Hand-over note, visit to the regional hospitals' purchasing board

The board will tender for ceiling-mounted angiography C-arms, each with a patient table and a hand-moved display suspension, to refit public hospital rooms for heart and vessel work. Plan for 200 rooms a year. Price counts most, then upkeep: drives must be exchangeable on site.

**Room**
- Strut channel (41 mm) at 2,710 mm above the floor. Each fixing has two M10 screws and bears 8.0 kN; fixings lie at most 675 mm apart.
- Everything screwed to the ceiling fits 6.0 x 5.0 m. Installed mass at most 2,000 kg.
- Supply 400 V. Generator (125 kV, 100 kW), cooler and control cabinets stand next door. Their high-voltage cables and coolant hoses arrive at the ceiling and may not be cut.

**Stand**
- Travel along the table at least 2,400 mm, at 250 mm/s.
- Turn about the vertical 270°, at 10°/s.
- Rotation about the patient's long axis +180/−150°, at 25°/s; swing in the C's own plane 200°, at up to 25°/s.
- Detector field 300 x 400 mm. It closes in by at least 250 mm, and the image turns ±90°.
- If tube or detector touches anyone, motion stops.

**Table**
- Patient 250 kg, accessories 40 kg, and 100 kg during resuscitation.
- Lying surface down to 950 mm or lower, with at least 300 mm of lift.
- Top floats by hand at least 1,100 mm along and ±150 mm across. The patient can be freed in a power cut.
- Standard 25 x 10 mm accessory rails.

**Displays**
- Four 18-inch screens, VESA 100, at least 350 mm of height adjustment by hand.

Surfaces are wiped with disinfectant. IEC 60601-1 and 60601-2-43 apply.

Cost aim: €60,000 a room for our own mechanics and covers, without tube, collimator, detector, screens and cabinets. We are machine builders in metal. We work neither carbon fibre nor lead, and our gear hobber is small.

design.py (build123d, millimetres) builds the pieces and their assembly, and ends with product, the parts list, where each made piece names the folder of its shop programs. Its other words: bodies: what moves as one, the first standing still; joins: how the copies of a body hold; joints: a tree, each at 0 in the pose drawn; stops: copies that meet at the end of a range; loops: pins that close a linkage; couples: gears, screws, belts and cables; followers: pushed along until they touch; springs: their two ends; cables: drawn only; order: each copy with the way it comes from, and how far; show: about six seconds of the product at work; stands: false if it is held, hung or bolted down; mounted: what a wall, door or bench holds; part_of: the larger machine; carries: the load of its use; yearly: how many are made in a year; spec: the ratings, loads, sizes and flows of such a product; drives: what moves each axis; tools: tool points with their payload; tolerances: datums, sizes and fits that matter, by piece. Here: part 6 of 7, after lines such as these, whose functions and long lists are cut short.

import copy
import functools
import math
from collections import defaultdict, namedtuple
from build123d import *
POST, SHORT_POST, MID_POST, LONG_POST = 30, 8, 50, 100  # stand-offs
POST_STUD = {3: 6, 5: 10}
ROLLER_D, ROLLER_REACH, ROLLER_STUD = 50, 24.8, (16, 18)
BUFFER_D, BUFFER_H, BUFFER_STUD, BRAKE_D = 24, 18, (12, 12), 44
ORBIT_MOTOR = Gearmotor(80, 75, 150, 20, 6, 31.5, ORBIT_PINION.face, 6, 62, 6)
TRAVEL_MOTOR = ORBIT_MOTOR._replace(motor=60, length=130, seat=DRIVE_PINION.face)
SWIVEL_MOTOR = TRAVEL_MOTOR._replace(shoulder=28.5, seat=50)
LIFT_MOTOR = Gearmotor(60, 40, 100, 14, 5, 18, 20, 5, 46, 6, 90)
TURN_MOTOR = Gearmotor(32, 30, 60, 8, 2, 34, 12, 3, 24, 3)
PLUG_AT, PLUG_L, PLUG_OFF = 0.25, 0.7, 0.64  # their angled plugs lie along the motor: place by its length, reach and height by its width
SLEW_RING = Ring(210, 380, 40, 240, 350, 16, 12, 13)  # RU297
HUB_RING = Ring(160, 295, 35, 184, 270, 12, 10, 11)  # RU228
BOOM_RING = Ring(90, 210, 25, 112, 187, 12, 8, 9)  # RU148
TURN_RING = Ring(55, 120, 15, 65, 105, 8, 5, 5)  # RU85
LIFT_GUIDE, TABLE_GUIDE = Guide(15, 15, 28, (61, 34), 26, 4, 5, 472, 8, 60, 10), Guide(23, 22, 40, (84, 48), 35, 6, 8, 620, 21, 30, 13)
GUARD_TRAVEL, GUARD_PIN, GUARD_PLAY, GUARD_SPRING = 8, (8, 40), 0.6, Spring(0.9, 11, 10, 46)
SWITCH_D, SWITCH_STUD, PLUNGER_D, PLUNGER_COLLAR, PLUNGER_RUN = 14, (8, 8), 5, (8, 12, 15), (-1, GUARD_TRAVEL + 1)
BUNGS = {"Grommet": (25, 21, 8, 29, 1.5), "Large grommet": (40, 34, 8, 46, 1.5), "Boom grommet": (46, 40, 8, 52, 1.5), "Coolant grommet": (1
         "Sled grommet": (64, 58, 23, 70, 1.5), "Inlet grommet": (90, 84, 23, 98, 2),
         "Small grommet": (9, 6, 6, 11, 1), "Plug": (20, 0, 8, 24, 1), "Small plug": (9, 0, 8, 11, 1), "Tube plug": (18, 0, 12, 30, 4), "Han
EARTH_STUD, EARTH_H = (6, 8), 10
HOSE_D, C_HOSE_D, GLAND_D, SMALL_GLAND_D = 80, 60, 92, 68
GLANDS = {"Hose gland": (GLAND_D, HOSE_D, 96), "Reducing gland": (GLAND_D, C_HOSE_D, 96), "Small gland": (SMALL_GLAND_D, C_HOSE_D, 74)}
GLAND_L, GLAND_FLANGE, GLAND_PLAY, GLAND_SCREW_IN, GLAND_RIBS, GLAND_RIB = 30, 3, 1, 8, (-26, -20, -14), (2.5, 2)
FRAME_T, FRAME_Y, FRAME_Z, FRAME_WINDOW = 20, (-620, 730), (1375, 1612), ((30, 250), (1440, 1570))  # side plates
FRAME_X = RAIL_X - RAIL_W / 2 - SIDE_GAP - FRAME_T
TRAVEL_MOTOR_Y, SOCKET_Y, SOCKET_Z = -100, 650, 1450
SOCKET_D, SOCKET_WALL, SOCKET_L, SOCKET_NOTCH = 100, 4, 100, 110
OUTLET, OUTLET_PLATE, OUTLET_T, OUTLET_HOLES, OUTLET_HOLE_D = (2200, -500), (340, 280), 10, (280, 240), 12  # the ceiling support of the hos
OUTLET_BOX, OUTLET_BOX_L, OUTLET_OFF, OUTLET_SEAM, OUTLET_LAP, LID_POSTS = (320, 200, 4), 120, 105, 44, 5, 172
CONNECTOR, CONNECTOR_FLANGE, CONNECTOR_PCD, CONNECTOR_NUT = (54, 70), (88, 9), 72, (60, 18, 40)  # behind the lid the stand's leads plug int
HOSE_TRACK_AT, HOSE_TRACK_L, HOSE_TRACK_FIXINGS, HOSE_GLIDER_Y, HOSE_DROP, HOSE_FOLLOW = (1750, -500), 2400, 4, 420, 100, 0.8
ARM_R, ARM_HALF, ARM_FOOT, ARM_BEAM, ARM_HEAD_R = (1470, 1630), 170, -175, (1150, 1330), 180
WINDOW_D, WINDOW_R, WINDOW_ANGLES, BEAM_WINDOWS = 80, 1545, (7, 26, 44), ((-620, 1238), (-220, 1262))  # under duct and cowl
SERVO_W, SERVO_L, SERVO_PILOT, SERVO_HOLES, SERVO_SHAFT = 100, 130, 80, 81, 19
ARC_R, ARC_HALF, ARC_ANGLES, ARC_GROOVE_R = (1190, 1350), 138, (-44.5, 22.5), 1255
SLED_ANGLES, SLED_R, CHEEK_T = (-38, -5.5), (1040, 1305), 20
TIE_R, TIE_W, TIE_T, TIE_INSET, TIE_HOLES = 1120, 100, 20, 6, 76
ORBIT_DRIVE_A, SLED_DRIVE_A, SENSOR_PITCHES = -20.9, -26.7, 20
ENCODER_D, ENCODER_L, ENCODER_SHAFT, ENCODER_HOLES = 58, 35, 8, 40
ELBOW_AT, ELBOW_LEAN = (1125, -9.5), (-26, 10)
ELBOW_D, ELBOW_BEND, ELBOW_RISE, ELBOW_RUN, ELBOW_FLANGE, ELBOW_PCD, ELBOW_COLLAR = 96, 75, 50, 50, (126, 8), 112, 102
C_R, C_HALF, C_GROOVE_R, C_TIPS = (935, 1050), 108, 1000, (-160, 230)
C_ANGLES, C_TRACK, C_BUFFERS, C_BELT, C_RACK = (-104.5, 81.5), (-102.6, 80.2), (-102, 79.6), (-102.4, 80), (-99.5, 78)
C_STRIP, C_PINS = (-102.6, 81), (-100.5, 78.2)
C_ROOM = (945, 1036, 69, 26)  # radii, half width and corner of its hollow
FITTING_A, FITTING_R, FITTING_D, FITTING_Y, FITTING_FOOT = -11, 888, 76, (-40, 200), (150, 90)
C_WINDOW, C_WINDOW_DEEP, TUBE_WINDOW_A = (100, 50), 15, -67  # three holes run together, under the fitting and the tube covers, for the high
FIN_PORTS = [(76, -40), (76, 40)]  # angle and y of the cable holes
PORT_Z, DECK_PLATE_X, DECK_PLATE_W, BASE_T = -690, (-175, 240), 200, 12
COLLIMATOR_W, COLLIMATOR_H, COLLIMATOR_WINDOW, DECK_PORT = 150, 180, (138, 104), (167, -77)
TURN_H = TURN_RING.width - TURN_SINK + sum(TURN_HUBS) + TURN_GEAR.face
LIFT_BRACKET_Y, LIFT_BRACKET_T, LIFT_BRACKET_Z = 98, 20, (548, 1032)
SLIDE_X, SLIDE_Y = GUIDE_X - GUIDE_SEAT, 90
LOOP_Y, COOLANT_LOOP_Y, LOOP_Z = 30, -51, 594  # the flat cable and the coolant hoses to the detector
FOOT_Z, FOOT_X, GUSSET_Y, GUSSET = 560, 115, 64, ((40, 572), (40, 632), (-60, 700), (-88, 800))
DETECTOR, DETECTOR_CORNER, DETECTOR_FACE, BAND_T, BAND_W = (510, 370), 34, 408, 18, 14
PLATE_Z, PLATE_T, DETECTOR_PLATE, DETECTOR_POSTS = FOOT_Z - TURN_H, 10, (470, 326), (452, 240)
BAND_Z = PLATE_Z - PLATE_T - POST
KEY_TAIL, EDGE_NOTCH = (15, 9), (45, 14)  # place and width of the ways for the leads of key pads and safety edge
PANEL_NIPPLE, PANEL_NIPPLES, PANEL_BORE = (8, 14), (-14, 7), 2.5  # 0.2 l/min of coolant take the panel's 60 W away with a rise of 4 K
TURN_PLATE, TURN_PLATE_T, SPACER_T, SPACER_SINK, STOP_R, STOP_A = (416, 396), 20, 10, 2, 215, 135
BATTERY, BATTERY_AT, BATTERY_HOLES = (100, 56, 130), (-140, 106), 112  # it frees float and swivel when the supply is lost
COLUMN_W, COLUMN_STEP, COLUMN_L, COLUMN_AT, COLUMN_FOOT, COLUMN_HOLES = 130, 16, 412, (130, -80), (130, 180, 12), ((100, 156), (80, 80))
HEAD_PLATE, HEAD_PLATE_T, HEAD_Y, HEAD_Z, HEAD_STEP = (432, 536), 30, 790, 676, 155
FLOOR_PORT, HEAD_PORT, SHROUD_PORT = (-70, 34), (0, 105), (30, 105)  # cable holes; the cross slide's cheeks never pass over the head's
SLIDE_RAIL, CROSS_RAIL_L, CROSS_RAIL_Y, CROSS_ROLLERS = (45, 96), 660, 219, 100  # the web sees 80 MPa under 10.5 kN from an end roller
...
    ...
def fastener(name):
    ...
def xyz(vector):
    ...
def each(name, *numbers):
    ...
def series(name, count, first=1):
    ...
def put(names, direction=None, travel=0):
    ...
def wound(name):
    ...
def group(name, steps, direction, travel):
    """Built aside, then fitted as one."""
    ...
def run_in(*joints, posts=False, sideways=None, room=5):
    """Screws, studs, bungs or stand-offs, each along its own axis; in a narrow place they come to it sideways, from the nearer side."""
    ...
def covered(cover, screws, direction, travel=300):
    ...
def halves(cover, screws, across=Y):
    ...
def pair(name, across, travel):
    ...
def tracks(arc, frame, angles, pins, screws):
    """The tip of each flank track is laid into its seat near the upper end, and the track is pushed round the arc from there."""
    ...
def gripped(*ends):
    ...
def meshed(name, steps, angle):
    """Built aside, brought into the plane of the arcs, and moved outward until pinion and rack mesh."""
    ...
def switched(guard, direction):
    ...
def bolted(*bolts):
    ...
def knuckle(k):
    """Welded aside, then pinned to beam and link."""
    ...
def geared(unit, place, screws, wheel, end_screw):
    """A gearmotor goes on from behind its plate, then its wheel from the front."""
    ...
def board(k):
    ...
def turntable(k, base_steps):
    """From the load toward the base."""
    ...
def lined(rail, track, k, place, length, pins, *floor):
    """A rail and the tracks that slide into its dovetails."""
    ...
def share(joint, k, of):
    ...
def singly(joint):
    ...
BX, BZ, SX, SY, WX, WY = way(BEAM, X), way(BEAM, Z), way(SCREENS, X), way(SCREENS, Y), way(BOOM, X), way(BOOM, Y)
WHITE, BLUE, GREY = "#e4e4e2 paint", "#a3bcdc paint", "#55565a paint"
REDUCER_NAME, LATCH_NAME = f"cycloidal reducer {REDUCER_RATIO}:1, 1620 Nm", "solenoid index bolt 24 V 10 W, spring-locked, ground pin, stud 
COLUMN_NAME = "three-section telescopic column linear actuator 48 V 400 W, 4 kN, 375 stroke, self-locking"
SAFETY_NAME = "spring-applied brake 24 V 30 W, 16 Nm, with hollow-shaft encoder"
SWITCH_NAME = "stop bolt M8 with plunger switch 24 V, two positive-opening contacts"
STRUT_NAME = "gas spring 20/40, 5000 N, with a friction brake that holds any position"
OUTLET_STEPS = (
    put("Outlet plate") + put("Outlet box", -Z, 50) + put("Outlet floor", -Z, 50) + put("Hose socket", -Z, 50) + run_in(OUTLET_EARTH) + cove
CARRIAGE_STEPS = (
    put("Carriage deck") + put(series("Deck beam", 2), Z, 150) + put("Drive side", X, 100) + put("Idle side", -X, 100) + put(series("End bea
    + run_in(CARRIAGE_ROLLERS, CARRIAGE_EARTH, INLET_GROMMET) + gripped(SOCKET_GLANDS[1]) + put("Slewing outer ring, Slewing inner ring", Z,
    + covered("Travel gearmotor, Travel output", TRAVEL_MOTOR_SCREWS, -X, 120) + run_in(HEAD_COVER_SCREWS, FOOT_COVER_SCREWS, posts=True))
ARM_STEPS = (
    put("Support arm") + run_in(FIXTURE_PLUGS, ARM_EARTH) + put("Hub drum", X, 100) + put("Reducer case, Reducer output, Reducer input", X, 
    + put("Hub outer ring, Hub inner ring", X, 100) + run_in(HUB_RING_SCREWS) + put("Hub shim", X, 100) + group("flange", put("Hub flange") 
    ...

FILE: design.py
ARC_STEPS = (
    put("Outer arc") + tracks("Arc", STAND, ARC_ANGLES, ARC_TRACK_PINS, ARC_FLOOR_SCREWS) + run_in(ARC_STOPS) + put("Arc rack", X, 150) + covered("Arc strip", ARC_RACK_SCREWS, X, 150)
    + put(series("Fender foot", 2), way(FENDER, Z), 30) + covered("Fender bar", FENDER_SCREWS, way(FENDER, Z), 30) + covered("Hub saddle", SADDLE_SCREWS, way(SADDLE, Z), 60)
    + covered("Arc toe", ARC_FOOT_SCREWS, way(ARC_ENDS[0], Z)) + covered("Arc cap", ARC_TOP_SCREWS, way(ARC_ENDS[1], Z)))
WEB_STEPS = (  # in service the web comes out with its drives, along the arcs, once the sled is clamped to both and a tie is off
    put("Drive web") + run_in(SLED_EARTH, WEB_GROMMET) + geared("Orbit gearmotor-1, Orbit output-1", ORBIT_DRIVE, ORBIT_MOTOR_SCREWS, "Orbit pinion-1", ORBIT_PINION_SCREW)
    + put("Orbit encoder, Encoder shaft", Y, 100) + run_in(ENCODER_SCREWS)
    + geared("Orbit gearmotor-2, Orbit output-2", SLED_DRIVE, SLED_MOTOR_SCREWS, "Orbit pinion-2", SLED_PINION_SCREW) + put("Sensor pulley", Y, 50) + run_in(SENSOR_PULLEY_SCREW)
    + [step for n, (tie, s) in enumerate(zip(TIES, SIDES), 1) for step in put(f"Sled tie-{n}", -s * way(tie, Z), 60)] + run_in(WEB_DOWELS, WEB_SCREWS)
    + [step for k, wiper in enumerate(WIPERS) for step in covered(f"Sled wiper-{k + 1}", WIPER_SCREWS[k], way(wiper, Z), 30)])
CHEEK_STEPS = [put(cheek) + put(f"Roller block-{k + 1}", -SIDES[k] * Y, 60) + run_in(BLOCK_DOWELS[k], BLOCK_SCREWS[k], CHEEK_GROMMETS[k])
               + run_in(CHEEK_ROLLERS[k], CHEEK_ECCENTRICS[k], BLOCK_ROLLERS[k], BLOCK_ECCENTRICS[k]) for k, cheek in enumerate(CHEEKS)]
C_STEPS = (
    put("C arc") + tracks("C", BEAM, C_TRACK, C_TRACK_PINS, C_FLOOR_SCREWS) + run_in(C_STOPS, C_GROMMETS) + wound("Sensor belt") + put("C rack", way(BEAM * radial(sum(C_RACK) / 2), X), 1100)
    + [step for n, a in enumerate(spaced(C_STRIP, 2), 1) for step in put(f"C strip-{n}", way(BEAM * radial(a), X), 100)] + run_in(C_RACK_SCREWS))
DECK_STEPS = (
    put("Collimator deck") + run_in(DECK_GROMMET, C_EARTH, HOOD_FLOAT.pins) + switched(HOOD_FLOAT, BZ) + put(HOOD_FLOAT.springs, BZ, 50) + put(SPRING_SEATS, BZ, 50)
    + put(series("Hood bar", 2), BZ, 80) + put(GUARD_CONES, BZ, 50) + run_in(CONE_SCREWS) + board(0))
COLLIMATOR_STEPS = put("Collimator") + put("Turntable shield", -BZ, 60) + turntable(0, DECK_STEPS) + run_in(SHIELD_SCREWS)
FITTING_Z = way(BEAM * FITTING, Z)
FITTING_STEPS = put("C fitting") + put(FITTING_GLAND.names, FITTING_Z, 60) + covered("C fitting mate", FITTING_EAR_SCREWS, FITTING_Z, 60) + put(FITTING_NUTS, -FITTING_Z, 10) + run_in(FITTING_GLAND.screws)

TUBE_STEPS = (
    covered("Tube bracket", TUBE_BRACKET_SCREWS, BX) + covered("X-ray tube", TUBE_SCREWS, BZ) + put("Port cone", BZ, 50) + group("collimator", COLLIMATOR_STEPS, BZ, 300) + run_in(DECK_SCREWS)
    + halves("tube cover", TUBE_COVER_SCREWS) + covered("End cap", END_CAP_SCREWS, BX) + group("hood", put("Near hood") + put("Far hood", Y, 50), BZ, 320) + run_in(*HOOD_SCREWS)
    + group("fitting", FITTING_STEPS, -way(BEAM * FITTING, X), 100) + run_in(FITTING_SCREWS))
DETECTOR_STEPS = (
    put("Guard frame") + put("Safety edge", BZ, 30) + run_in(GUARD_FLOAT.pins) + put(GUARD_FLOAT.springs, BZ, 50) + group("panel", put("Detector plate") + switched(GUARD_FLOAT, -BZ) + covered("Flat detector", PANEL_SCREWS, -BZ), BZ, 150)
    + covered("Detector back", GUARD_SCREWS, BZ, 100) + put("Detector guard", -BZ, 100) + [step for n, pad in enumerate(KEY_PADS, 1) for step in put(f"Key pad-{n}", way(BEAM * pad, Z), 30)]
    + turntable(1, put("Lift foot") + put("Lift slide", BZ, 50) + put(series("Lift gusset", 2), BX, 250) + run_in(SLIDE_STOPS, *SLIDE_GROMMETS) + covered("Lift rack", RACK_SCREWS, -BX)
                + put(series("Guide rail", 2), -BX, 50) + run_in(GUIDE_SCREWS) + put(each("Guide block", 1, 3), BZ, 520) + put(each("Guide block", 2, 4), BZ, 420)))
FIN_STEPS = put("Fin web") + geared("Lift gearmotor, Lift output", BEAM * LIFT_DRIVE, LIFT_MOTOR_SCREWS, "Lift pinion", LIFT_PINION_SCREW)
LIFT_STEPS = (
    group("lift drive", put("Lift bracket") + run_in(BRACKET_STOP, *BRACKET_GROMMETS) + group("fin", FIN_STEPS, -BX, 150) + run_in(FIN_WEB_SCREWS), -BZ, 500)
    + run_in(LIFT_BRACKET_SCREWS) + group("detector", DETECTOR_STEPS, BX, 500) + run_in(GUIDE_BLOCK_SCREWS, sideways=Y * 200)
    + halves("lift sleeve", LIFT_SLEEVE_SCREWS) + halves("fin cover", FIN_SCREWS) + halves("lift cover", LIFT_COVER_SCREWS))
STAND_STEPS = (
    CARRIAGE_STEPS + put("Swivel gear", Z, 250) + put("Swivel neck", -Z, 150) + put("Swivel collar", -Z, 60) + group("arm", ARM_STEPS, -Z, 300) + run_in(NECK_SCREWS)
    + group("swivel drive", put("Motor shelf") + geared("Swivel gearmotor, Swivel output", SWIVEL_DRIVE, SWIVEL_MOTOR_SCREWS, "Swivel pinion", SWIVEL_PINION_SCREW), Z, 200) + run_in(SHELF_SCREWS)
    + run_in(SWIVEL_PIN) + group("swivel stop", put("Swivel stop") + run_in(SWIVEL_STOPS), Z, 200) + run_in(SWIVEL_STOP_SCREWS)
    + group("arc", ARC_STEPS, X, 300) + run_in(ARC_SCREWS, ARC_PLUGS)
    + meshed("web", WEB_STEPS, SLED_DRIVE_A) + meshed("C", C_STEPS, ORBIT_DRIVE_A)
    + group("far half", CHEEK_STEPS[1], Y, 200) + run_in(CHEEK_DOWELS[1], CHEEK_SCREWS[1]) + group("near half", CHEEK_STEPS[0], -Y, 200) + run_in(CHEEK_DOWELS[0], CHEEK_SCREWS[0])
    + halves("sled cover", SLED_COVER_SCREWS) + [step for k, s in enumerate(SIDES) for step in covered(f"Hose elbow-{k + 1}", ELBOW_SCREWS[k], s * Y)] + gripped(*ELBOW_GLANDS) + TUBE_STEPS + LIFT_STEPS)
PLINTH_STEPS = (
    put("Plinth") + put("Slewing outer ring-2, Slewing inner ring-2", Z, 80) + run_in(TABLE_RING_SCREWS, PLINTH_STOPS) + put("Ring spacer, Swivel scale", Z, 30)
    + group("turn plate", put("Turn plate") + put("Pillar", Z, 50) + put("Latch case, Latch pin", -Z, 30) + run_in(TABLE_EARTH, FLOOR_GROMMET, SWIVEL_SENSOR), Z, 60) + run_in(TURN_PLATE_SCREWS))
HEAD_STEPS = (
    put("Head plate") + put("Sleeve", -Z, 50) + run_in(HEAD_GROMMET) + [step for k in (0, 1) for step in group(f"cross rail {k + 1}", lined("Cross rail", "Cross track", k, CROSS_RAILS[k], CROSS_RAIL_L, CROSS_PINS, "Cross floor track"), Z, 100)]
    + run_in(CROSS_SCREWS, CROSS_FOOT_SCREWS) + put("Cross scale", Y, 20))
TABLE_STEPS = (
    group("plinth", PLINTH_STEPS, Z, 200) + pair("Pillar rail", Y, 50) + run_in(PILLAR_SCREWS) + put(each("Pillar block", 1, 3), Z, 480) + put(each("Pillar block", 2, 4), Z, 320)
    + [step for k in (0, 1) for step in covered(f"Column base-{k + 1}, Column ram-{k + 1}", share(COLUMN_FOOT_SCREWS, k, 2), Z, 100)] + board(1) + covered("Release battery", BATTERY_SCREWS, Z, 100)
    + group("table head", HEAD_STEPS, Z, 480) + put(series("Sleeve packing", 2), Z, 480) + run_in(SLEEVE_SCREWS) + put(COLUMN_HEAD_SCREWS.names, Z, 150)
    + pair("Lower shroud", Y, 300) + run_in(LOWER_SHROUD_SCREWS, *SHROUD_GROMMETS) + [{"put": each("Inner shroud", n), "path": [xyz(-(HEAD_PLATE_T + 5) * Z), xyz(350 * s * Y)]} for n, s in enumerate(SIDES, 1)]
    + pair("Upper shroud", Y, 350) + run_in(UPPER_SHROUD_SCREWS)
    + group("cross slide", put("Slide end-1") + put("Slide cheek-1", X, 50) + put("Slide cheek-2", -X, 50) + put("Slide end-2", Y, 50) + run_in(CROSS_WHEELS, LONG_WHEELS, FLOAT_BRAKES, FLOAT_SENSORS), X, 700) + singly(CROSS_STOPS)
    + [step for k, s in enumerate(SIDES) for step in group(f"long rail {k + 1}", lined("Long rail", "Long track", k, LONG_RAILS[k], LONG_RAIL_L, LONG_PINS, "Long floor track")
                                                           + run_in(share(LONG_STOPS, k, 2)) + put("Long scale", -X, 20) * k, s * X, 100)]
    + put("Tabletop", Z, 300) + put(TABLETOP_SCREWS.names, Z, 80) + covered("Foot deck", FOOT_DECK_SCREWS, Z) + covered("Touch display", TOUCH_SCREWS, Z)
    + group("mattress", put("Mattress base") + put("Mattress", Z, 100) + put("Mattress cover", Z, 100), Z, 100)
    + [step for k, s in enumerate(SIDES) for step in put(SIDE_RAIL_SLEEVES[4 * k:4 * k + 4], s * X, 50) + covered(f"Accessory rail-{k + 1}", share(SIDE_RAIL_BOLTS, k, 2), s * X)]
    + put("Control module-1", Y, 1550) + put("Control module-2", Y, 1300) + put("Console", Y, 650) + put("Foot switch", Z, 100))
SCREEN_STEPS = (
    put("Screen mast") + put("Hanger plate", Z, 50) + put("Screen bar, Screen stub", -SY, 50) + put("Top screen bar", -SY, 50) + put(series("Upright", 2), -SY, 50) + put("Warning lamp, Screw plug", Z, 40)
    + put("Handle hub", -SY, 300) + put(HANDLE_HUB_SCREWS.names, SY, MAST[1] + 20) + put("Handle rail", SX, 1400) + put("Mast plug", -Z, 30)
    + run_in(HANDLE_SCREWS, HANDLE_PLUGS, *UPRIGHT_PLUGS, *LAMP_BUNGS, MAST_GROMMET, HANGER_STOP, SCREEN_EARTH))
DISPLAY_STEPS = (
    put("Boom tube") + [step for k, s in enumerate(SIDES) for step in put(each("Boom fork", k + 1, k + 3), s * WY, 30)] + [step for k, s in enumerate(SIDES) for step in put(FORK_BUSHES[k::2], -s * WY, 20)]
    + [step for n in (1, 2) for step in put(f"Gas spring tube-{n}, Gas spring rod-{n}", -WX, 650)] + bolted(STRUT_BOLTS[1])
    + group("link", put("Level link") + put(LINK_BUSHES, WY, 30), -WX, 1100) + knuckle(0) + bolted(STRUT_BOLTS[0]) + knuckle(1)
    + put("Boom outer ring-1, Boom inner ring-1", Z, 100) + run_in(BOOM_INNER_SCREWS[0])
    + group("trolley", put("Trolley deck") + put(series("Trolley side", 2), Z, 50) + run_in(TROLLEY_WHEELS, TROLLEY_STOP) + run_in(TROLLEY_COVER_SCREWS, CLIP_SCREW, posts=True), Z, 150) + run_in(BOOM_OUTER_SCREWS[0])
    + pair("Trolley cover", Y, 400) + run_in(TROLLEY_COVER_SCREWS) + put("Loom clip", -Z, 20) + run_in(CLIP_SCREW)
    + put("Boom outer ring-2, Boom inner ring-2", -Z, 50) + run_in(BOOM_INNER_SCREWS[1]) + group("screen frame", SCREEN_STEPS, -Z, 100) + run_in(BOOM_OUTER_SCREWS[1], sideways=SX * 400)
    + halves("boom cover", BOOM_COVER_SCREWS, WY) + halves("barrel cover", BARREL_COVER_SCREWS, WY) + [step for k in range(4) for step in covered(f"Screen-{k + 1}", share(SCREEN_SCREWS, k, 4), -SY)])


def cable(d, finish, *legs, beside=0):
    """Each leg is a body, a frame, and points in that frame. beside: two leads that share a way lie so far to each side of it, up to their last leg."""
    points = [(body, where(frame, *point) + Y * beside * (k < len(legs))) for k, (body, frame, *run) in enumerate(legs, 1) for point in run]
    ahead = lambda k: (points[k + 1][1] - points[k][1]).normalized() if 0 <= k < len(points) - 1 else Vector()
    return {"d": d, "finish": finish, "through": [[body, [round(v, 1) for v in point], xyz((ahead(k - 1) + ahead(k)).normalized())] for k, (body, point) in enumerate(points)]}


def arc_run(radius, y, *angles):
    return [spot(polar(radius, a), y) for a in angles]


def to_motor(body, place, motor, d, socket=0):
    end = motor_socket(motor, socket) + X * PLUG_L * motor.motor
    return (body, place, end + X * 2 * d, end)


def to_switch(body, guard, k, x, y):
    """The lead's end on the side of a guard's switch that faces x, y."""
    middle, out = where(guard.switches.seats[k], 0, 0, 10), Vector(x, y, 0)
    return (body, BEAM, middle + out * (SWITCH_D / 2 + 8), middle + out * SWITCH_D / 2)


def backward(*legs):
    return tuple((body, frame, *run[::-1]) for body, frame, *run in legs[::-1])


def to_earth(body, terminal):
    return (body, terminal.frame * terminal.seats[0], (0, 0, EARTH_H + 14), (0, 0, EARTH_H))


def at_board(k, plug, leaving=True):
    """A plug on one of the interface boards, and the start of its lead."""
    return (BOARD_BODIES[k], BOARDS[k], *((0, BOARD_PLUGS[plug], SHORT_POST + z) for z in (14, 40)[::1 if leaving else -1]))


def through_c(port, depths=(-45, 0, 35)):
    """Points through one of the holes or windows in the inner wall of the C, from outside to its hollow."""
    return [where(c_port(*port), 0, 0, -depth) for depth in depths]


def into_c(port, x, z):
    """From the ceiling through all three hoses and the fitting into the hollow of the C."""
    return (*TO_C, ("C", BEAM, where(FITTING_PLACE, x, z, -100), *through_c(port, (-14, 22))))


def rolling_loop(y, z):
    """Through the lift bracket, up and down again in the gap behind the slide, and through the slide."""
    (back, front), rise = GAP_X, ((-33, z), (-14, z), (-3, z + 3), (1, z + 15), (0, z + 40), (0, 766), (0, 780))
    return (("C", BEAM, *((back + off, y, up) for off, up in rise), ((back + front) / 2, y, 791)), ("lift", BEAM, *((front - off, y, up) for off, up in rise[::-1])))


def across_panel(y):
    """Down the detector's hub, and along the slot in its plate."""
    return (("lift", BEAM, (-30, 10, 600), (8, y, FOOT_Z)), ("detector", BEAM, (15, y, PLATE_Z + 10), *((x, y, PLATE_Z - PLATE_T / 2) for x in (35, 60, 190, 212)), (220, y, SWITCH_Z + 4)))


def to_edge(beside):
    """Down the notch in the guard's frame to the safety edge."""
    return ("guard", BEAM * Pos(DETECTOR[0] / 2, EDGE_NOTCH[0] + beside, BAND_Z), (-13, 0, 8), (-9, 0, -6), (0, 0, -10))


def to_key_pad(k):
    return ("guard", BEAM * KEY_TAILS[k], (0, 0, -6), (0, 0, 0))


def elbow_run(k):
    reach, rise = ELBOW_BEND + ELBOW_RUN, ELBOW_RISE + ELBOW_BEND
    return [where(ELBOWS[k], *p) for p in ((reach, 0, rise), (ELBOW_BEND, 0, rise), (22, 0, rise - 22), (0, 0, ELBOW_RISE), (0, 0, -CHEEK_T))]


FITTING_PLACE = FITTING * FITTING_MOUTH
FITTING_PORTS, TUBE_PORTS = ([(middle + a, s * 13) for a in angles for s in SIDES] for middle, angles in ((FITTING_A, (-1, 1)), (TUBE_WINDOW_A, (1.7, 0, -1.7))))  # ways through the C's windows
LEAD, HOSE, LOOM, COOLANT = "black rubber", "#a9a9a7 rubber", "#dededc rubber", "#3a6ab0 rubber"
MOUTHS = [STAND * elbow * ELBOW_MOUTH for elbow in ELBOWS]
INLET = ("carriage", STAND * Pos(FRAME_X, SOCKET_Y, SOCKET_Z))
CEILING_HOSE = (("room", SOCKETS[0], (0, 0, SOCKET_L - GLAND_L), (0, 0, SOCKET_L + 10), (0, 0, SOCKET_L + 70)), ("room", ROOM, (2290, -290, 2160), (2220, 60, 2200)),
                ("hose glider", HOSE_GLIDER, (-100, -310, -HOSE_DROP - 130), (0, -40, -HOSE_DROP), (0, 40, -HOSE_DROP)), ("carriage", ROOM, (1420, 490, 2525), (1060, 590, 2460)),
                (*INLET, (220, 0, -10), (FRAME_T + SOCKET_L + 10, 0, 0), (FRAME_T + SOCKET_L - GLAND_L, 0, 0)))
ARM_HOSE = (("arm", STAND * CUFF, (0, 0, 20), (0, 0, 110), (0, 0, 160)), ("arm", ROOM, (-1670, -245, 620), (-1640, -255, 310), (-1470, -265, 200)), ("sled", ROOM, (-1300, -275, 310)), ("sled", MOUTHS[0], (0, 0, 160), (0, 0, 10), (0, 0, -GLAND_L)))
C_HOSE = (("sled", MOUTHS[1], (0, 0, -GLAND_L), (0, 0, 10), (0, 0, 150)), ("sled", ROOM, (-1200, 340, 380), (-1230, 500, 190)), ("C", ROOM, (-1040, 620, 50), (-760, 520, 130)), ("C", BEAM * FITTING_PLACE, (0, 0, 130), (0, 0, 10), (0, 0, -GLAND_L)))
FROM_TRAY = ("room", OUTLET_PLACE, (OUTLET_OFF, 0, OUTLET_T), (OUTLET_OFF, 0, -OUTLET_BOX_L))
INTO_SOCKET = ((OUTLET_OFF - 55, 0, 22 - OUTLET_BOX_L), (OUTLET_OFF - 12, 0, -OUTLET_BOX_L - 20))
POWER, FEEDBACK, CONTROL, IMAGES = (("room", OUTLET_PLACE, where(place, 0, 0, CONNECTOR[1]), where(place, 8, 0, CONNECTOR[1] + 20), *INTO_SOCKET) for place in CONNECTORS)

EARTH = ("room", OUTLET_PLACE, *(where(CONNECTOR_BAY, x, 0, z) for x, z in ((0, EARTH_H), (5, 70))), *INTO_SOCKET)
TO_ARM = (*CEILING_HOSE, (*INLET, (-110, 0, 10)), ("carriage", STAND, (290, 560, 1545), (260, 320, 1560), (220, 130, 1555), (110, 30, 1540), (25, 0, 1475)), ("arm", STAND, (0, 0, 1370), (-35, 0, 1275), (-150, -20, 1240)))
TO_SLED = (*TO_ARM, ("arm", STAND, (-800, -60, 1235), *arc_run(WINDOW_R, -70, 50, 38, 26, 16), *arc_run(WINDOW_R, -105, 10.5), *arc_run(WINDOW_R, 7 - ARM_HALF, WINDOW_ANGLES[0]), (-1538, -220, 105)),
           *ARM_HOSE, ("sled", STAND, *elbow_run(0)[1:]))
TO_C = (*TO_SLED, ("sled", STAND, *elbow_run(1)[:0:-1]), *C_HOSE)
C_MIDDLE, GAP_X = sum(C_ROOM[:2]) / 2, (C_TIPS[0] + LIFT_BRACKET_T + 3, SLIDE_X - 3)
TO_DETECTOR = (("C", BEAM, *through_c(FIN_PORTS[1], (22, -14)), (-240, 42, 840), (-248, 40, 740), (-248, 36, 640), (-225, LOOP_Y, 594)), *rolling_loop(LOOP_Y, LOOP_Z - 4))
FROM_DECK = ("C", BEAM, (-200, 72, -745), (-330, 62, -768), *through_c(TUBE_PORTS[1], (-25, 15)), *arc_run(C_MIDDLE, 45, *range(-59, 72, 13)))
UP_THE_C = (*into_c(FITTING_PORTS[3], 0, 16), ("C", BEAM, *arc_run(C_MIDDLE, 40, -5, 10, 25, 40, 55, 65, 72)))
DOWN_THE_C = (*into_c(FITTING_PORTS[3], 0, 4), ("C", BEAM, *arc_run(C_MIDDLE - 20, 0, -16, -30, -45, -59)))
UNDER_DECK = (*DOWN_THE_C, ("C", BEAM, *through_c(TUBE_PORTS[0], (15, -25)), (-330, -62, -768), (-200, -72, -745)))
OVER_DECK = (*CEILING_HOSE, (*INLET, (-70, 0, -20)), ("carriage", STAND, (330, 560, 1530), (320, 300, 1535)))
FROM_FLOOR = (("room", TABLE, (0, 0, 0), (-8, 4, 18)), ("pedestal", TABLE, (-55, 25, 45), (*FLOOR_PORT, 80), (*FLOOR_PORT, 110)))
ROUND_SLEEVE = (*FROM_FLOOR, ("pedestal", TABLE, (-80, 85, 160), (-58, 148, 170), (0, 162, 170), (60, 155, 170)))
TO_SLIDE = (("pedestal", TABLE, (60, 165, 200), (-60, 165, 230), (-160, 130, 260), (-160, 110, 350)), ("table head", Pos(HEAD_PORT[0], HEAD_Y + HEAD_PORT[1], HEAD_Z), (-70, -10, -250), (0, 0, -170), (0, 0, -40), (0, 0, HEAD_PLATE_T + 10)))
FLOAT_LOOPS = [[(s * x, y, z) for x, y, z in ((55, 85, 755), (130, 100, 765), (110, 150, 780), (0, 155, 800))] for s in (1, -1)]  # slack for the float across, behind the pillar
BRAKE_WAYS = ((*FLOAT_LOOPS[0], (-170, 130, 795), (-212, 50, 770), (-212, -40, 760), (-212, -125, 756), (-190, -168, CROSS_Z), (-120, -172, CROSS_Z)), (*FLOAT_LOOPS[1][:2], (-100, 140, CROSS_Z)),
              *((*loop, (s * 150, 150, 805), (s * 215, 70, 840)) for loop, s in zip(FLOAT_LOOPS, (-1, 1))))
FROM_SHROUD = ("pedestal", LOWER_SHROUDS[1] * Pos(TURN_PLATE[0] / 2, *SHROUD_PORT))
GLIDER_BODIES = ("room", "first glider", "second glider")
SADDLES = [*(where(glider, 0, 0, -FESTOON_DROP) for glider in GLIDERS), where(TROLLEY * LOOM_CLIP, *CLIP_EYE)]
FESTOON = [leg for a, b, first, second in zip(SADDLES, SADDLES[1:], GLIDER_BODIES, (*GLIDER_BODIES[1:], "trolley"))
           for leg in ((first, ROOM, a, a + Vector(55, 0, -110), (a.X + 10, a.Y - 30, FESTOON_LOW + 130), ((a.X + b.X) / 2, (a.Y + b.Y) / 2, FESTOON_LOW)),
                       (second, ROOM, (b.X - 10, b.Y + 30, FESTOON_LOW + 130), b + Vector(-55, 0, -110)))]
TO_TROLLEY = (("room", DISPLAY_INLET_PLACE, *((x, 0, DISPLAY_INLET[2] + z) for x, z in ((0, 15), (10, 75)))), ("room", GLIDERS[0], (-65, 0, -FESTOON_DROP - 25)), *FESTOON,
              ("trolley", ROOM, SADDLES[-1]), ("trolley", TROLLEY, (330, -240, 2480), (400, -150, 2590), (300, -40, 2640), (120, 0, 2640)))
TO_SCREENS, VIDEO_WAY = (  # mains pass the level link on one side, video on the other
    (*TO_TROLLEY, ("trolley", TROLLEY, (20, 0, 2620)), ("boom", BOOM * KNUCKLES[0], (0, 8 * s, 210), (5, 9 * s, KNUCKLE_H + 12), (28, 21 * s, 56)),
     ("boom beam", BOOM * KNUCKLES[0], (120, 28 * s, 45), (BOOM_L - 200, 28 * s, 40)), ("boom head", BOOM * KNUCKLES[1], (60, 18 * s, 0), (12, 9 * s, 40), (0, 8 * s, STEM_Z)),
     ("screens", SCREENS, (8 * s, 0, HANGER_Z), (8 * s, 0, SCREEN_Z + 190), *((8 * s, MAST[1] / 2 + y, MAST_PORT.position.Z) for y in (0, 25)))) for s in (1, -1))
TO_HUB = (*CEILING_HOSE, (*INLET, (-120, 28, 10)), ("carriage", STAND, (250, 560, 1545), (225, 320, 1545), (190, 150, 1530), (80, 70, 1525), (0, 45, 1470)),
          ("arm", STAND, (-20, 35, 1370), (-55, 30, 1275), (-160, 20, 1240), (-800, 10, 1235), *arc_run(WINDOW_R, 0, 50, 38, 26, 16)))
UP_THE_DECK = ("C", BEAM, (120, -75, -735), (*DECK_PORT, PORT_Z), (*DECK_PORT, -645))
SWITCH_Z, UNIT_Z = PLATE_Z - PLATE_T - 10, SIDE_RAIL_Z - 5
MODULE_FRONT, CONSOLE_FRONT = (MODULE_X + 16 + size[0] for size in (MODULE, CONSOLE))  # their leads leave here, clear of the cross rails wherever the top floats

# Supply: generator, tube cooler, safety controller, servo amplifiers and their fuses stand in cabinets of their own; their cables come in through the ceiling outlet, the display inlet and the plinth.
#   400 V 3-phase from the amplifiers, 13 A in all: travel (1.5 A), swivel (1 A), rotation (4 A), sled and orbit (3 A each), detector lift (0.8 A).
#   24 V from two more amplifiers, 1 A each: the turntables of collimator and detector.
#     Every motor has one lead for power, earth and brake, and one for its encoder. Its amplifier frees the brake only while it gives torque.
#     The rotation's amplifier also frees the second brake (1.3 A), and drops both if their two encoders disagree.
#   24 V, 3 A a board. Its fuse F1 (5 A) feeds the loads, and F2 (0.5 A) only the stop chain.
#     Board 1, in the C: the collimator and the detector's three key pads on "bus"; the eight guard switches and the safety edge in series on "controls".
#     Board 2, in the table: modules, console and touch display on "controls", three read heads on "bus". The eight float brakes ("brakes") have current only
#     while a panning knob is pressed, the swivel's latch ("latch") only while its key is. Knobs, key, brakes and latch draw through one diode from F1, and through another
#     from F3 (3 A) and the release battery ("battery": 1.8 A for 15 minutes), so the patient can be freed after a stop, in a power cut and with any one fuse blown.
#   24 V from the cabinet, each fused there: detector (2.5 A), orbit encoder, foot switch, warning lamp.
#   48 V 17 A: both columns, direct from their controller.   230 V 1.2 A: four screens, each with a mains cord and a video lead; with earth and lamp they fill a fifth of the boom's way.
#   125 kV 0.8 A from the generator: two unbroken high-voltage cables to the tube, one lead to its anode motor.
#   Coolant, in unbroken hoses: two to the tube, 4.2 l/min; two to the detector, 0.2 l/min at 22 C.
#   The outlet's connectors: supply (six 400 V motors with their brakes and the anode motor, 40 of 48 poles), encoder (ten encoders and the second brake, 62 of 79),
#     control (24 V, turntable motors, CAN and enable, 20 of 37) and data (the detector's fibres).
#   Stop chain, two channels: four cores of each "controls" lead run through both emergency stops, or all guard switches and the safety edge, and hold that board's two force-guided relays.
#     Their contacts ("enable") hold the torque enable of every amplifier and of the columns, and report back. After a collision a held key lets the axes creep away.
#   Earth: a lead of its own from the outlet's stud to one on carriage, arm, sled and C; table and screen frame have theirs from the room.
BOARD_INPUTS, MOTOR_LEADS, MOTOR_PLUGS, EARTH_LEAD = (("supply", 8), ("enable", 5)), tuple(enumerate((8, 5))), (POWER, FEEDBACK), "#7aa83a rubber"
CABLES = [
    cable(HOSE_D, "#77787a rubber", *CEILING_HOSE),
    cable(HOSE_D, HOSE, *ARM_HOSE),
    cable(C_HOSE_D, HOSE, *C_HOSE),
    *(cable(d, LEAD, MOTOR_PLUGS[k], *OVER_DECK, ("carriage", STAND, (355, 150, 1490)), to_motor("carriage", STAND * TRAVEL_DRIVE, TRAVEL_MOTOR, d, k)) for k, d in MOTOR_LEADS),
    *(cable(d, LEAD, MOTOR_PLUGS[k], *OVER_DECK, ("carriage", STAND, (250, 235, 1590)), to_motor("carriage", STAND * SWIVEL_DRIVE, SWIVEL_MOTOR, d, k)) for k, d in MOTOR_LEADS),
    *(cable(d, LEAD, plug, *TO_HUB, ("arm", STAND * SERVO, (135, 0, -15), *((0.68 * SERVO_W + out, 0, -k * SERVO_L) for out in (25, 0)))) for k, d, plug in zip(SOCKETS_AT, (10, 5), MOTOR_PLUGS)),
    cable(6, LEAD, FEEDBACK, *TO_HUB, ("arm", STAND * SAFETY, (270, 66, 30), (130, 66, 30), (70, 50, 25), (53, 38, 25))),
    *(cable(d, LEAD, MOTOR_PLUGS[k], *TO_SLED, ("sled", STAND, *arc_run(1122, 10, ELBOW_AT[1]), *arc_run(1122, 62, ELBOW_AT[1]), *arc_run(1120, 96, -11.2)), to_motor("sled", STAND * ORBIT_DRIVE, ORBIT_MOTOR, d, k)) for k, d in MOTOR_LEADS),
    *(cable(d, LEAD, MOTOR_PLUGS[k], *TO_SLED, ("sled", STAND, *arc_run(1150, -124, -11.5), *arc_run(1178, -120, -20, -29, -34), *arc_run(1155, -108, -35.6)), to_motor("sled", STAND * SLED_DRIVE, ORBIT_MOTOR, d, k)) for k, d in MOTOR_LEADS),
    cable(6, LEAD, FEEDBACK, *TO_SLED, ("sled", STAND, *arc_run(1135, 60, ELBOW_AT[1]), *arc_run(1165, 122, -11.5, -20, -29), *arc_run(1160, 70, -32)), ("sled", STAND * ENCODER, (-ENCODER_D / 2 - 18, 0, 20), (-ENCODER_D / 2, 0, 20))),
    *(cable(16, LEAD, FROM_TRAY, *into_c(FITTING_PORTS[k], 12 * s, -10), ("C", BEAM, *arc_run(C_MIDDLE, 20 * s, -17, -30, -45, -58, -63), *through_c(TUBE_PORTS[2 + k], (15, -35))),
            ("C", BEAM * HV_SOCKETS[k], (0, 0, 60), (0, 0, 22))) for k, s in enumerate(SIDES)),
    *(cable(10, COOLANT, FROM_TRAY, *into_c(FITTING_PORTS[2], 18 * s, 10), ("C", BEAM, *arc_run(C_MIDDLE + 14, 10 * s, -16, -30, -45, -58, -66), *through_c(TUBE_PORTS[4 + k], (20, -15))),
            ("C", BEAM * COOLANT_PORTS[k], (0, 0, 45), (0, 0, 18))) for k, s in enumerate(SIDES)),
    cable(6, LEAD, POWER, *DOWN_THE_C, ("C", BEAM, *through_c(TUBE_PORTS[1], (15, -25))), ("C", BEAM * STATOR_SOCKET, (0, 0, 70), (0, 0, 18))),
    *(cable(d, LEAD, CONTROL, *UNDER_DECK, UP_THE_DECK, ("C", BEAM, (DECK_PORT[0], BOARD_PLUGS[plug] - 30, -608)), at_board(0, plug, False)) for plug, d in BOARD_INPUTS),
    *(cable(3, LEAD, (CONTROL, FEEDBACK)[k], *UNDER_DECK, ("C", BEAM, (120, -75, -735), (152, -50, -718), (152, 50, -718), (120, 82, -724)), to_motor("C", BEAM * TURNTABLES[0] * TURN_DRIVE, TURN_MOTOR, 3, k)) for k in (0, 1)),
    cable(6, LEAD, at_board(0, "bus"), ("C", BEAM, (190, 10, -540), (170, 0, -480)), ("collimator", BEAM, (120, 0, -520), (COLLIMATOR_W / 2, 0, -540))),
    *(cable(d, LEAD, MOTOR_PLUGS[k], *UP_THE_C, ("C", BEAM, *through_c(FIN_PORTS[1], (22, -14)), (-222, 38, 810)), to_motor("C", BEAM * LIFT_DRIVE, LIFT_MOTOR, d, k)) for k, d in MOTOR_LEADS),
    *(cable(3, LOOM, plug, *UP_THE_C, *TO_DETECTOR, ("lift", BEAM, (-30, 10, 600), (0, 5 * s, FOOT_Z)), ("detector", BEAM, (0, 5 * s, PLATE_Z + 10), (0, 5 * s, PLATE_Z - PLATE_T)), beside=4.5 * s) for s, plug in zip(SIDES, (CONTROL, IMAGES))),
    *(cable(4, COOLANT, FROM_TRAY, *into_c(FITTING_PORTS[2], 0, 16), ("C", BEAM, *arc_run(C_MIDDLE, -40, -5, 10, 25, 40, 55, 65, 72), *through_c(FIN_PORTS[0], (22, -14)), (-220, -55, 780), (-215, -55, 640)),
            *rolling_loop(COOLANT_LOOP_Y, LOOP_Z - 2), ("lift", BEAM, (-45, -20, 600), (PANEL_NIPPLES[0], 0, FOOT_Z + 5)), ("detector", BEAM * port, (0, 0, 20), (0, 0, 0)), beside=2.2 * s) for s, port in zip(SIDES, PANEL_PORTS)),
    *(cable(3, LOOM, (CONTROL, FEEDBACK)[k], *UP_THE_C, *TO_DETECTOR, ("lift", BEAM, (0, 0, 625), (50, -55, 622), (66, -76, 612)), to_motor("lift", BEAM * TURNTABLES[1] * TURN_DRIVE, TURN_MOTOR, 3, k), beside=1.5 * s) for k, s in enumerate(SIDES)),
    cable(3, LEAD, at_board(0, "controls"), ("C", BEAM, (195, 52, -650), (206, 52, -662)), to_switch("C", HOOD_FLOAT, 3, -1, 0)),
    *(cable(3, LEAD, *backward(to_switch(body, guard, k + 1, 0, -1)), to_switch(body, guard, k, 0, 1)) for body, guard, k in (("C", HOOD_FLOAT, 2), ("C", HOOD_FLOAT, 0), ("detector", GUARD_FLOAT, 0))),
    cable(3, LEAD, *backward(to_switch("C", HOOD_FLOAT, 2, -1, 0)), ("C", BEAM, (205, -72, -668), *((x, -94, -668) for x in (185, 150, 90, 0, -80, -110))), to_switch("C", HOOD_FLOAT, 0, 1, 0)),
    cable(3, LEAD, *backward(to_switch("C", HOOD_FLOAT, 1, -1, 0)), ("C", BEAM, (-184, 56, -684)), FROM_DECK, *TO_DETECTOR, *across_panel(3), ("detector", BEAM, (232, 28, SWITCH_Z)), to_edge(-2)),
    cable(3, LEAD, *backward(to_edge(2)), to_switch("detector", GUARD_FLOAT, 3, 1, 0)),
    cable(3, LOOM, at_board(0, "bus"), *backward(UP_THE_DECK), ("C", BEAM, (-200, -72, -745), (-330, -62, -768), *FROM_DECK[4:]), *TO_DETECTOR, *across_panel(-3), ("detector", BEAM, (230, 0, SWITCH_Z - 6)), to_key_pad(1)),
    *(cable(2, LOOM, *backward(to_key_pad(1)), ("guard", BEAM, *((x, s * y, BAND_Z + 10) for x, y in ((244, 60), (244, 110), (243, 145), (232, 167), (205, 174), (130, 174), (50, 174)))), to_key_pad(1 + s)) for s in SIDES),
    *(cable(3, LEAD, *backward(to_switch("detector", GUARD_FLOAT, k + 2, 0, s)), ("detector", BEAM, *((x, s * y, SWITCH_Z) for x, y in ((238, 120), (228, 160), *((x, 170) for x in range(200, -201, -50)), (-228, 160), (-238, 120)))),
            to_switch("detector", GUARD_FLOAT, k, 0, s)) for k, s in enumerate(SIDES)),
    *(cable(d, LEAD, *ROUND_SLEEVE, ("pedestal", TABLE, (100, 125 + BOARD_PLUGS[plug], 168)), at_board(1, plug, False)) for plug, d in BOARD_INPUTS),
    cable(8, LEAD, *FROM_FLOOR, ("pedestal", COLUMNS[0], (30, 120, 60), (0, 100, 65), (0, COLUMN_W / 2, 60))),
    cable(6, LEAD, at_board(1, "battery"), ("pedestal", TABLE, (75, 150, 210), (-70, 155, 235)), ("pedestal", BATTERY_PLACE, (30, 5, BATTERY[2] + 25), (25, 0, BATTERY[2]))),
    cable(8, LEAD, *ROUND_SLEEVE, ("pedestal", COLUMNS[1], (0, 200, 110), (0, 105, 65), (0, COLUMN_W / 2, 60))),
    *(cable(5, LEAD, at_board(1, "brakes"), *TO_SLIDE, ("cross slide", Pos(0, HEAD_Y, 0), *BRAKE_WAYS[k // 2]), ("cross slide", seat, (0, 0, -42), (0, 0, -ROLLER_STUD[1]))) for k, seat in enumerate(FLOAT_BRAKES.seats)),
    *(cable(4, LEAD, at_board(1, "bus"), *TO_SLIDE, ("cross slide", Pos(0, HEAD_Y, 0), *run), ("cross slide", seat, (0, 0, 24), (0, 0, 10))) for run, seat in zip((BRAKE_WAYS[0], BRAKE_WAYS[3][:-1]), FLOAT_SENSORS.seats)),
    cable(4, LEAD, at_board(1, "bus"), ("pedestal", TABLE, (70, 140, 150)), ("pedestal", SWIVEL_SENSOR.seats[0], (0, 0, 35), (0, 0, 10))),
    cable(5, LEAD, at_board(1, "latch"), ("pedestal", TABLE, (70, 145, 185), (-80, 150, 185)), ("pedestal", LATCH, (0, 0, -55), (0, 0, -ROLLER_STUD[1]))),
    cable(10, LOOM, at_board(1, "controls"), ("pedestal", TABLE, (135, 110, 175), (150, 60, 140)), (*FROM_SHROUD, (-35, 0, 8), (0, 0, 4), (50, 10, 3)), ("pedestal", ROOM, (340, 880, 110), (400, 1120, 40)),
          ("top", ROOM, (500, 1420, 30), (560, 1600, 200), (580, 1500, 520)), ("top", Pos(CONSOLE_FRONT, CONSOLE_Y + 120, UNIT_Z), (50, 0, -60), (22, 0, -4), (0, 0, 0))),
    *(cable(8, LOOM, ("top", Pos(0, 0, UNIT_Z), (MODULE_FRONT, a, 0), (MODULE_FRONT + 18, a, -3), (MODULE_FRONT + 42, a, -55), (x + 42, (a + b) / 2, -sag), (x + 42, b, -55), (x + 18, b, -3), (x, b, 0)))
      for a, b, sag, x in ((MODULE_Y[0] + 60, MODULE_Y[1] - 60, 190, MODULE_FRONT), (MODULE_Y[1] + 60, CONSOLE_Y + 20, 330, CONSOLE_FRONT))),
    cable(8, LOOM, ("top", Pos(MODULE_X + 60, CONSOLE_Y + 120 + CONSOLE[1] / 2, SIDE_RAIL_Z), (0, 0, 10), (0, 35, 15), (-60, 110, 52)), ("top", TOUCH_PLACE, (150, -100, 6), (10, -70, 18), (0, -17, 22))),
    cable(8, LEAD, *ROUND_SLEEVE, ("pedestal", TABLE, (160, 120, 160), (160, 50, 115)), (*FROM_SHROUD, (-25, 0, -4), (0, 0, -5), (45, 10, -15)), ("room", ROOM, (330, 1150, 10)), ("room", Pos(*PEDAL_AT, 0), (-70, 220, 20), (-70, 150, 30))),
    cable(LOOM_D, LOOM, *TO_TROLLEY),
    *(cable(d, LOOM, *run, ("screens", SCREENS, (x, 20, z + 95), (x, y, z + 95))) for d, run, socket in ((6.5, TO_SCREENS, 70), (6, VIDEO_WAY, 110)) for x, y, z in (p.position + X * socket for p in SCREEN_PLACES)),
    cable(4, LOOM, *TO_SCREENS, ("screens", SCREENS * UPRIGHTS[0], (570, 75, SCREEN_Z + 110), (60, 50, SCREEN_Z + 95), where(LAMP_PORT, 0, 0, 14), where(LAMP_PORT, 0, 0, -8), (0, 0, SCREEN_Z + 105),
                                   (0, 0, SCREEN_Z + 125), (0, 0, UPRIGHT_Z[1] - LAMP_STUD[1]))),  # two cores
    cable(4, EARTH_LEAD, EARTH, *OVER_DECK, ("carriage", STAND, (300, -100, 1550), (360, -400, 1545)), to_earth("carriage", CARRIAGE_EARTH)),
    cable(4, EARTH_LEAD, EARTH, *TO_ARM, ("arm", STAND, (-215, -110, 1262), (-215, -180, 1262), (-175, -208, 1262)), to_earth("arm", ARM_EARTH)),
    cable(4, EARTH_LEAD, EARTH, *TO_SLED, ("sled", STAND, *arc_run(1122, -90, -11.5), *arc_run(TIE_R, -60, -14.5)), to_earth("sled", SLED_EARTH)),
    cable(4, EARTH_LEAD, EARTH, *UNDER_DECK, ("C", BEAM, (-120, -80, -735)), to_earth("C", C_EARTH)),
    cable(4, EARTH_LEAD, *FROM_FLOOR, ("pedestal", TABLE, (-110, 48, 140)), to_earth("pedestal", TABLE_EARTH)),
    cable(4, EARTH_LEAD, *TO_SCREENS, ("screens", SCREENS, (-80, 60, SCREEN_Z + 110), (-185, 25, SCREEN_Z + 40)), to_earth("screens", SCREEN_EARTH)),
]

product = {
    "name": "Ceiling-mounted angiography C-arm with patient table and display suspension",
    "yearly": 200,
    "pieces": {
        **made("aluminium 6063-T6", WHITE, "Ceiling rail, Outer arc, C arc, Arc strip"),
        **made("aluminium 6063-T6", GREY, "C strip"),
        **made("aluminium 6061-T6", "aluminium", "Cross rail, Long rail"),
        **made("spring steel", "blackened steel", "Rail track, Arc inner track, Arc outer track, C inner track, C outer track, Cross track, Long track, Cross floor track, Long floor track"),
        **made("spring steel", "steel", "Arc floor track, C floor track, Guard spring, Hood spring"),
        **made("aluminium A356", WHITE, "Support arm"),
        **made("cast iron", GREY, "Plinth"),
        **made("mild steel S235", WHITE, "Outlet plate, Outlet box, Outlet floor, Outlet lid, Hose socket, Drive side, Idle side, Deck beam, End beam, Carriage deck, Motor shelf, Swivel stop, Swivel collar, Lower shroud, Inner shroud"),
        **made("mild steel S235", WHITE, "Trolley side, Trolley deck, Boom stem, Stop lug, Boom tube, Hanger plate, Screen mast, Screen bar, Screen stub, Top screen bar, Upright"),
        **made("mild steel S235", WHITE, "Knuckle cap, Knuckle cheek, Boom fork, Level link"),
        **made("mild steel S235", GREY, "Turn plate, Pillar, Slide end, Slide cheek"),
        **made("structural steel S355", GREY, "Head plate, Sleeve"),
        **made("mild steel S235", "#141416 paint", "Upper shroud"),
        **made("mild steel S235", "zinc steel", "Ring spacer, Motor plate, Sleeve packing"),
        **made("steel C45", "blackened steel", "Swivel gear, Swivel neck, Hub flange, Turntable gear, Lift rack"),
        **made("steel C45", "steel", "Travel rack, Hub shim"),
        **made("alloy steel 42CrMo4", "blackened steel", "Swivel pinion, Drive pinion, Orbit pinion, Turntable pinion, Lift pinion"),
        **made("aluminium 6061-T6", WHITE, "Hub drum, Near cheek, Far cheek, Roller block, Sled tie, Tube bracket, Foot deck, Handle hub"),
        **made("aluminium 6061-T6", "aluminium", "Drive web, Collimator deck, Hood bar, Fin web, Lift slide, Lift foot, Lift gusset, Detector plate, Fender foot"),
        **made("aluminium 6061-T6", GREY, "Lift bracket"),
        **made("aluminium 6061-T6", BLUE, "Handle rail"),
        **made("stainless steel 304", "stainless steel", "Accessory rail, Guard cone, Fender bar"),
        **made("acetal (POM)", "#e4e4e2 plastic", "Sled wiper"),
        **made("ABS V0", WHITE, "Head cover, Foot cover, Swivel cowl, Duct cuff, Service cover, Arc toe, Arc cap, Hub saddle, Near sled cover, Far sled cover, End cap, Near tube cover, Far tube cover, Near hood, Far hood"),
        **made("ABS V0", WHITE, "Near fin cover, Far fin cover, Near lift cover, Far lift cover, Detector back, Detector guard, Trolley cover, Near boom cover, Far boom cover, Near barrel cover, Far barrel cover"),
        **made("ABS V0", BLUE, "Cable duct, Guard frame"),
        **made("ABS V0", GREY, "Near lift sleeve, Far lift sleeve"),
        **made("PA12", WHITE, "Hose elbow, C fitting, C fitting mate"),
        **made("foam", "#d8d4c0 plastic", "Mattress"),
        **made("fabric", "#4a4a4c plastic", "Mattress cover"),
        **made("rubber EPDM", "black rubber", "Mattress base"),
        **made("FR4", "green", "Interface board"),
        **gearmotor("Travel gearmotor", "Travel output", "right-angle servo gearmotor 400 W, 50:1, with brake and encoder", TRAVEL_MOTOR, (4500, 440)),
        **gearmotor("Swivel gearmotor", "Swivel output", "right-angle servo gearmotor 250 W, 230:1, with brake and encoder", SWIVEL_MOTOR, (4800, 440)),
        **gearmotor("Orbit gearmotor", "Orbit output", "right-angle servo gearmotor 750 W, 50:1, with brake and encoder", ORBIT_MOTOR, (6500, 440)),
        **gearmotor("Lift gearmotor", "Lift output", "right-angle servo gearmotor 150 W, 200:1, with brake and encoder", LIFT_MOTOR, (2000, 200)),
        **gearmotor("Turntable gearmotor", "Turntable output", "right-angle servo gearmotor 24 V 20 W, 200:1, with brake and encoder", TURN_MOTOR, (380, 40)),
        "Rotation motor": bought("servo motor 1 kW, 2000 rpm, with brake and encoder", 4400, "black paint", threads(SERVO_SCREWS.taps(SERVO))),
        "Rotation rotor": bought("servo motor 1 kW, 2000 rpm, with brake and encoder", 1200, "steel", threads(shaft_end(INPUT_END))),
        "Reducer case": bought(REDUCER_NAME, 8800, "steel", threads(MOTOR_PLATE_SCREWS.taps(REDUCER))),
        "Reducer output": bought(REDUCER_NAME, 9700, "steel", threads(FLANGE_SCREWS.taps(REDUCER))),
        "Reducer input": bought(REDUCER_NAME, 500, "steel", threads(shaft_end(REDUCER_END))),
        "Input pulley": bought("timing pulley HTD 5M, 72 teeth", 560, "aluminium"),
        "Motor pulley": bought("timing pulley HTD 5M, 24 teeth", 140, "steel"),
        "Rotation belt": bought("timing belt HTD 615-5M-15", 36, "black rubber", material="rubber"),
        "Safety brake": bought(SAFETY_NAME, 2500, "black paint"),
        "Brake rotor": bought(SAFETY_NAME, 350),
        "Arc rack": bought("curved rack, module 3, two rows of internal teeth, pitch radius 1200, 32 x 15, steel C45", 3200, "blackened steel"),
        "C rack": bought("curved rack, module 3, two rows of external teeth, pitch radius 1041, 32 x 15, steel C45", 7500, "blackened steel"),
        "Sensor pulley": bought("timing pulley AT10, 30 teeth, 6 wide", 110, "aluminium"),
        "Sensor belt": bought("open-ended timing belt AT10, slit to 6, steel cord, 3.3 m", 125, "#2c2c2e plastic"),
        "Orbit encoder": bought("absolute multiturn encoder 58, 24 V", 230, "aluminium", threads(ENCODER_SCREWS.taps(ENCODER))),
        "Encoder shaft": bought("absolute multiturn encoder 58, 24 V", 30, "steel", threads(shaft_end(ENCODER_END))),

        **ring_pair("Slewing", SLEW_RING, (12700, 9300)),
        **ring_pair("Hub", HUB_RING, (6700, 4900), inner=[ring_taps(HUB_RING, HUB_RING.inner_pcd)]),
        **ring_pair("Boom", BOOM_RING, (3000, 1900), [ring_taps(BOOM_RING, BOOM_RING.outer_pcd)]),
        **ring_pair("Turntable", TURN_RING, (580, 420), [ring_taps(TURN_RING, TURN_RING.outer_pcd, 22.5)]),
        "Guide rail": bought("profile rail, size 15", 660),
        "Guide block": bought("ball runner block, size 15", 180, "steel", threads(block_taps(LIFT_GUIDE))),
        "Pillar rail": bought("profile rail, size 25, holes at 30", 1900),
        "Pillar block": bought("ball runner block, size 25, preloaded, 60 kN static", 510, "steel", threads(block_taps(TABLE_GUIDE))),
        "Track roller": bought("combined track roller bearing 50 with adjustable side roller, stud M16", 330, "steel", stud(*ROLLER_STUD)),
        "Eccentric roller": bought("track roller bearing 50 on a lockable eccentric of 0.75, stud M16", 320, "steel", stud(*ROLLER_STUD)),
        "Guide pin": bought("round stand-off 8 x 40, M5, male-female", 15, "stainless steel", stud(5, POST_STUD[5]) + threads(post_taps(5, GUARD_PIN[1]))),
        "Hood pin": bought("round stand-off 8 x 30, M5, male-female", 11, "stainless steel", stud(5, POST_STUD[5]) + threads(post_taps(5, POST))),
        "Spring seat": bought("wide washer 8.4 x 40 x 2", 19, "stainless steel"),
        "Safety edge": bought("pressure-sensitive safety edge 18 x 16, endless, 24 V, two break-contact channels, opens at 40 N", 330, "#a3bcdc rubber", material="rubber"),
        "Guard switch": bought(SWITCH_NAME, 22, "stainless steel", stud(*SWITCH_STUD)),
        "Switch plunger": bought(SWITCH_NAME, 3, "stainless steel"),
        "Read head": bought("absolute magnetic position sensor M12, 24 V, CAN", 30, "stainless steel", stud(*READ_HEAD)),
        "Cross scale": bought("self-adhesive magnetic scale 10 x 400", 24, "#2c2c2e plastic"),
        "Long scale": bought("self-adhesive magnetic scale 10 x 1300", 78, "#2c2c2e plastic"),
        "Swivel scale": bought("magnetic scale ring 304 x 324 x 7", 480, "#2c2c2e plastic"),
        "Tabletop": bought("radiolucent carbon-fibre sandwich patient top, 2850 long, for 390 kg", 15000, "#2a2a2c plastic"),  # a tested unit from a composites maker
        "Gas spring tube": bought(STRUT_NAME, 1000, "black paint"),
        "Gas spring rod": bought(STRUT_NAME, 1050, "chrome"),
        **{f"Pivot bolt {length} long": bought(f"shoulder screw ISO 7379 16 x {length}, M12", 1.6 * length + 50, "blackened steel", stud(*PIVOT_END, length + PIVOT_PLAY)) for length in (KNUCKLE_W, BOOM_BOX[0], FORK_W)},
        "Pivot nut": {"bought": "ISO4032 M12", "finish": "zinc steel"},
        "Fitting nut": {"bought": "ISO4032 M4", "finish": "zinc steel"},
        "Fork bush": bought("flanged sintered bronze bush 16 x 20 x 14.5", 21, "bronze"),
        "Link bush": bought("sintered bronze bush 16 x 20 x 20", 16, "bronze"),
        "Link spacer": bought("spacer sleeve 22 x 16.2 x 22.5", 31, "zinc steel"),
        "Festoon track": bought("festoon C-track 30 x 32, 4250 long", 6900, "zinc steel"),
        "Festoon glider": bought("festoon glider for C-track 30 x 32, with cable clamp", 50, "#d8d8d6 plastic"),
        "Festoon clamp": bought("festoon end clamp for C-track 30 x 32", 50, "#d8d8d6 plastic"),
        "Hose track": bought("festoon C-track 30 x 32, 2400 long", 3900, "zinc steel"),
        "Hose glider": bought("festoon glider for C-track 30 x 32, 20 kg, with swivelling clamp for an 80 hose", 180, "#d8d8d6 plastic"),
        "Track stop": bought("end stop clamp for C-track 30 x 32", 35, "#d8d8d6 plastic"),
        "Loom clip": bought("P-clip 32", 25, "zinc steel"),
        "Table brake": bought("spring-applied pad brake 24 V 4 W, 200 N, stud M16", 280, "zinc steel", stud(*ROLLER_STUD)),
        "Latch case": bought(LATCH_NAME, 260, "zinc steel", stud(*ROLLER_STUD)),
        "Latch pin": bought(LATCH_NAME, 20),
        "Buffer": bought("steel stop pin 24 x 18 with polyurethane sleeve, stud M12", 55, "#e0a020 plastic", stud(*BUFFER_STUD)),
        "Long buffer": bought("steel stop pin 24 x 26 with polyurethane sleeve, stud M12", 75, "#e0a020 plastic", stud(*BUFFER_STUD)),
        "Spring pin": bought("spring pin ISO 8752 14 x 24", 19, "blackened steel"),
        "Track pin": bought("spring pin ISO 8752 6 x 16", 2.2, "blackened steel"),
        "Dowel": bought("hardened pull dowel pin ISO 8735 8 m6 x 30", 10.5),
        **{name: bought(f"split polyamide gland for corrugated hose {hose}, seat {seat}, with two M5 inserts", round((seat**2 - hose**2) * GLAND_L / 950), "#a9a9a7 plastic", threads(gland_taps(name)))
           for name, (seat, hose, _) in GLANDS.items()},
        "Release battery": bought("buffer module 24 V with sealed lead battery 1.2 Ah, charger and fuse", 1400, "#2c2c2e plastic"),
        "Earth terminal": bought("earth stud M6 with serrated washer, lug and nut", 9, "brass", stud(*EARTH_STUD)),
        **{name: bung(name, "#e4e4e2 rubber" if "plug" in name.lower() else "#a9a9a7 rubber") for name in BUNGS},
        "Mast plug": bought("rubber end plug 70 x 50", 45, "#e4e4e2 rubber", material="rubber"),
        "Rail spacer": bought("spacer sleeve 14 x 8.4 x 45", 35, "stainless steel"),
        "X-ray tube": bought("rotating-anode X-ray tube assembly 125 kV 100 kW, liquid-cooled", 36000, GREY, threads(*(s.taps() for s in TUBE_JOINTS))),
        "Port cone": bought("lead beam-limiting cone for the X-ray tube's port, lacquered", 1300, GREY),
        "Turntable shield": bought("radiation shield of hard lead, 3 thick, lacquered", 1350, GREY),  # both from the tube's maker, since the shop works no lead
        "Collimator": bought("motorised collimator 24 V with filters and dose chamber", 14000, GREY, threads(TURN_LOAD_SCREWS[0].taps(TURNTABLES[0] * Pos(0, 0, TURN_H)))),
        "Flat detector": bought("flat-panel X-ray detector 300 x 400 with grid, 24 V 60 W, liquid-cooled", 17000, GREY),
        "Key pad": bought("membrane key pad, 4 keys, 24 V, CAN", 12, "#3a48a0 plastic"),
        "Column base": bought(COLUMN_NAME, 17000, "aluminium"),
        "Column ram": bought(COLUMN_NAME, 9000, "aluminium", threads(COLUMN_HEAD_SCREWS.taps(COLUMNS[0], slice(4)))),
        "Control module": bought("tableside joystick module 24 V with two-channel emergency stop, panning knob and rail clamp", 2200, "#d8d8d6 plastic"),
        "Console": bought("tableside touch console 24 V with rail clamp", 2800, "#d8d8d6 plastic"),
        "Touch display": bought("8 inch touch display 24 V on a stand", 1900, "#d8d8d6 plastic"),
        "Foot switch": bought("two-pedal foot switch", 2500, GREY),
        "Screen": bought("18 inch medical display 230 V 60 W", 7500, "#141416 plastic", threads(SCREEN_TAPS)),
        "Supply connector": bought("keyed power inlet socket and plug, 48 poles of 13 A, 400 V mains, with earth and cable gland", 450, "aluminium"),
        "Encoder connector": bought("keyed screened signal inlet socket and plug, 79 poles, with cable gland", 400, "aluminium"),
        "Control connector": bought("keyed power inlet socket and plug, 37 poles, 24 V, with cable gland", 400, "aluminium"),
        "Data connector": bought("keyed fibre-optic inlet socket and plug, 4 fibres, with cable gland", 350, "aluminium"),
        "Display inlet": bought("surface-mounted power inlet socket, 230 V mains, 24 V and video, with earth and cable gland", 300, "#d8d8d6 plastic"),
        "Warning lamp": bought("radiation warning lamp 24 V 1 W, M22 x 1.5", 25, "#e0a020 plastic", stud(*LAMP_STUD)),
        "Screw plug": bought("screw plug M22 x 1.5", 12, "#55565a plastic", stud(*LAMP_STUD)),

        **{name: fastener(name) for name in PLACES if name[-1].isdigit()},
    },
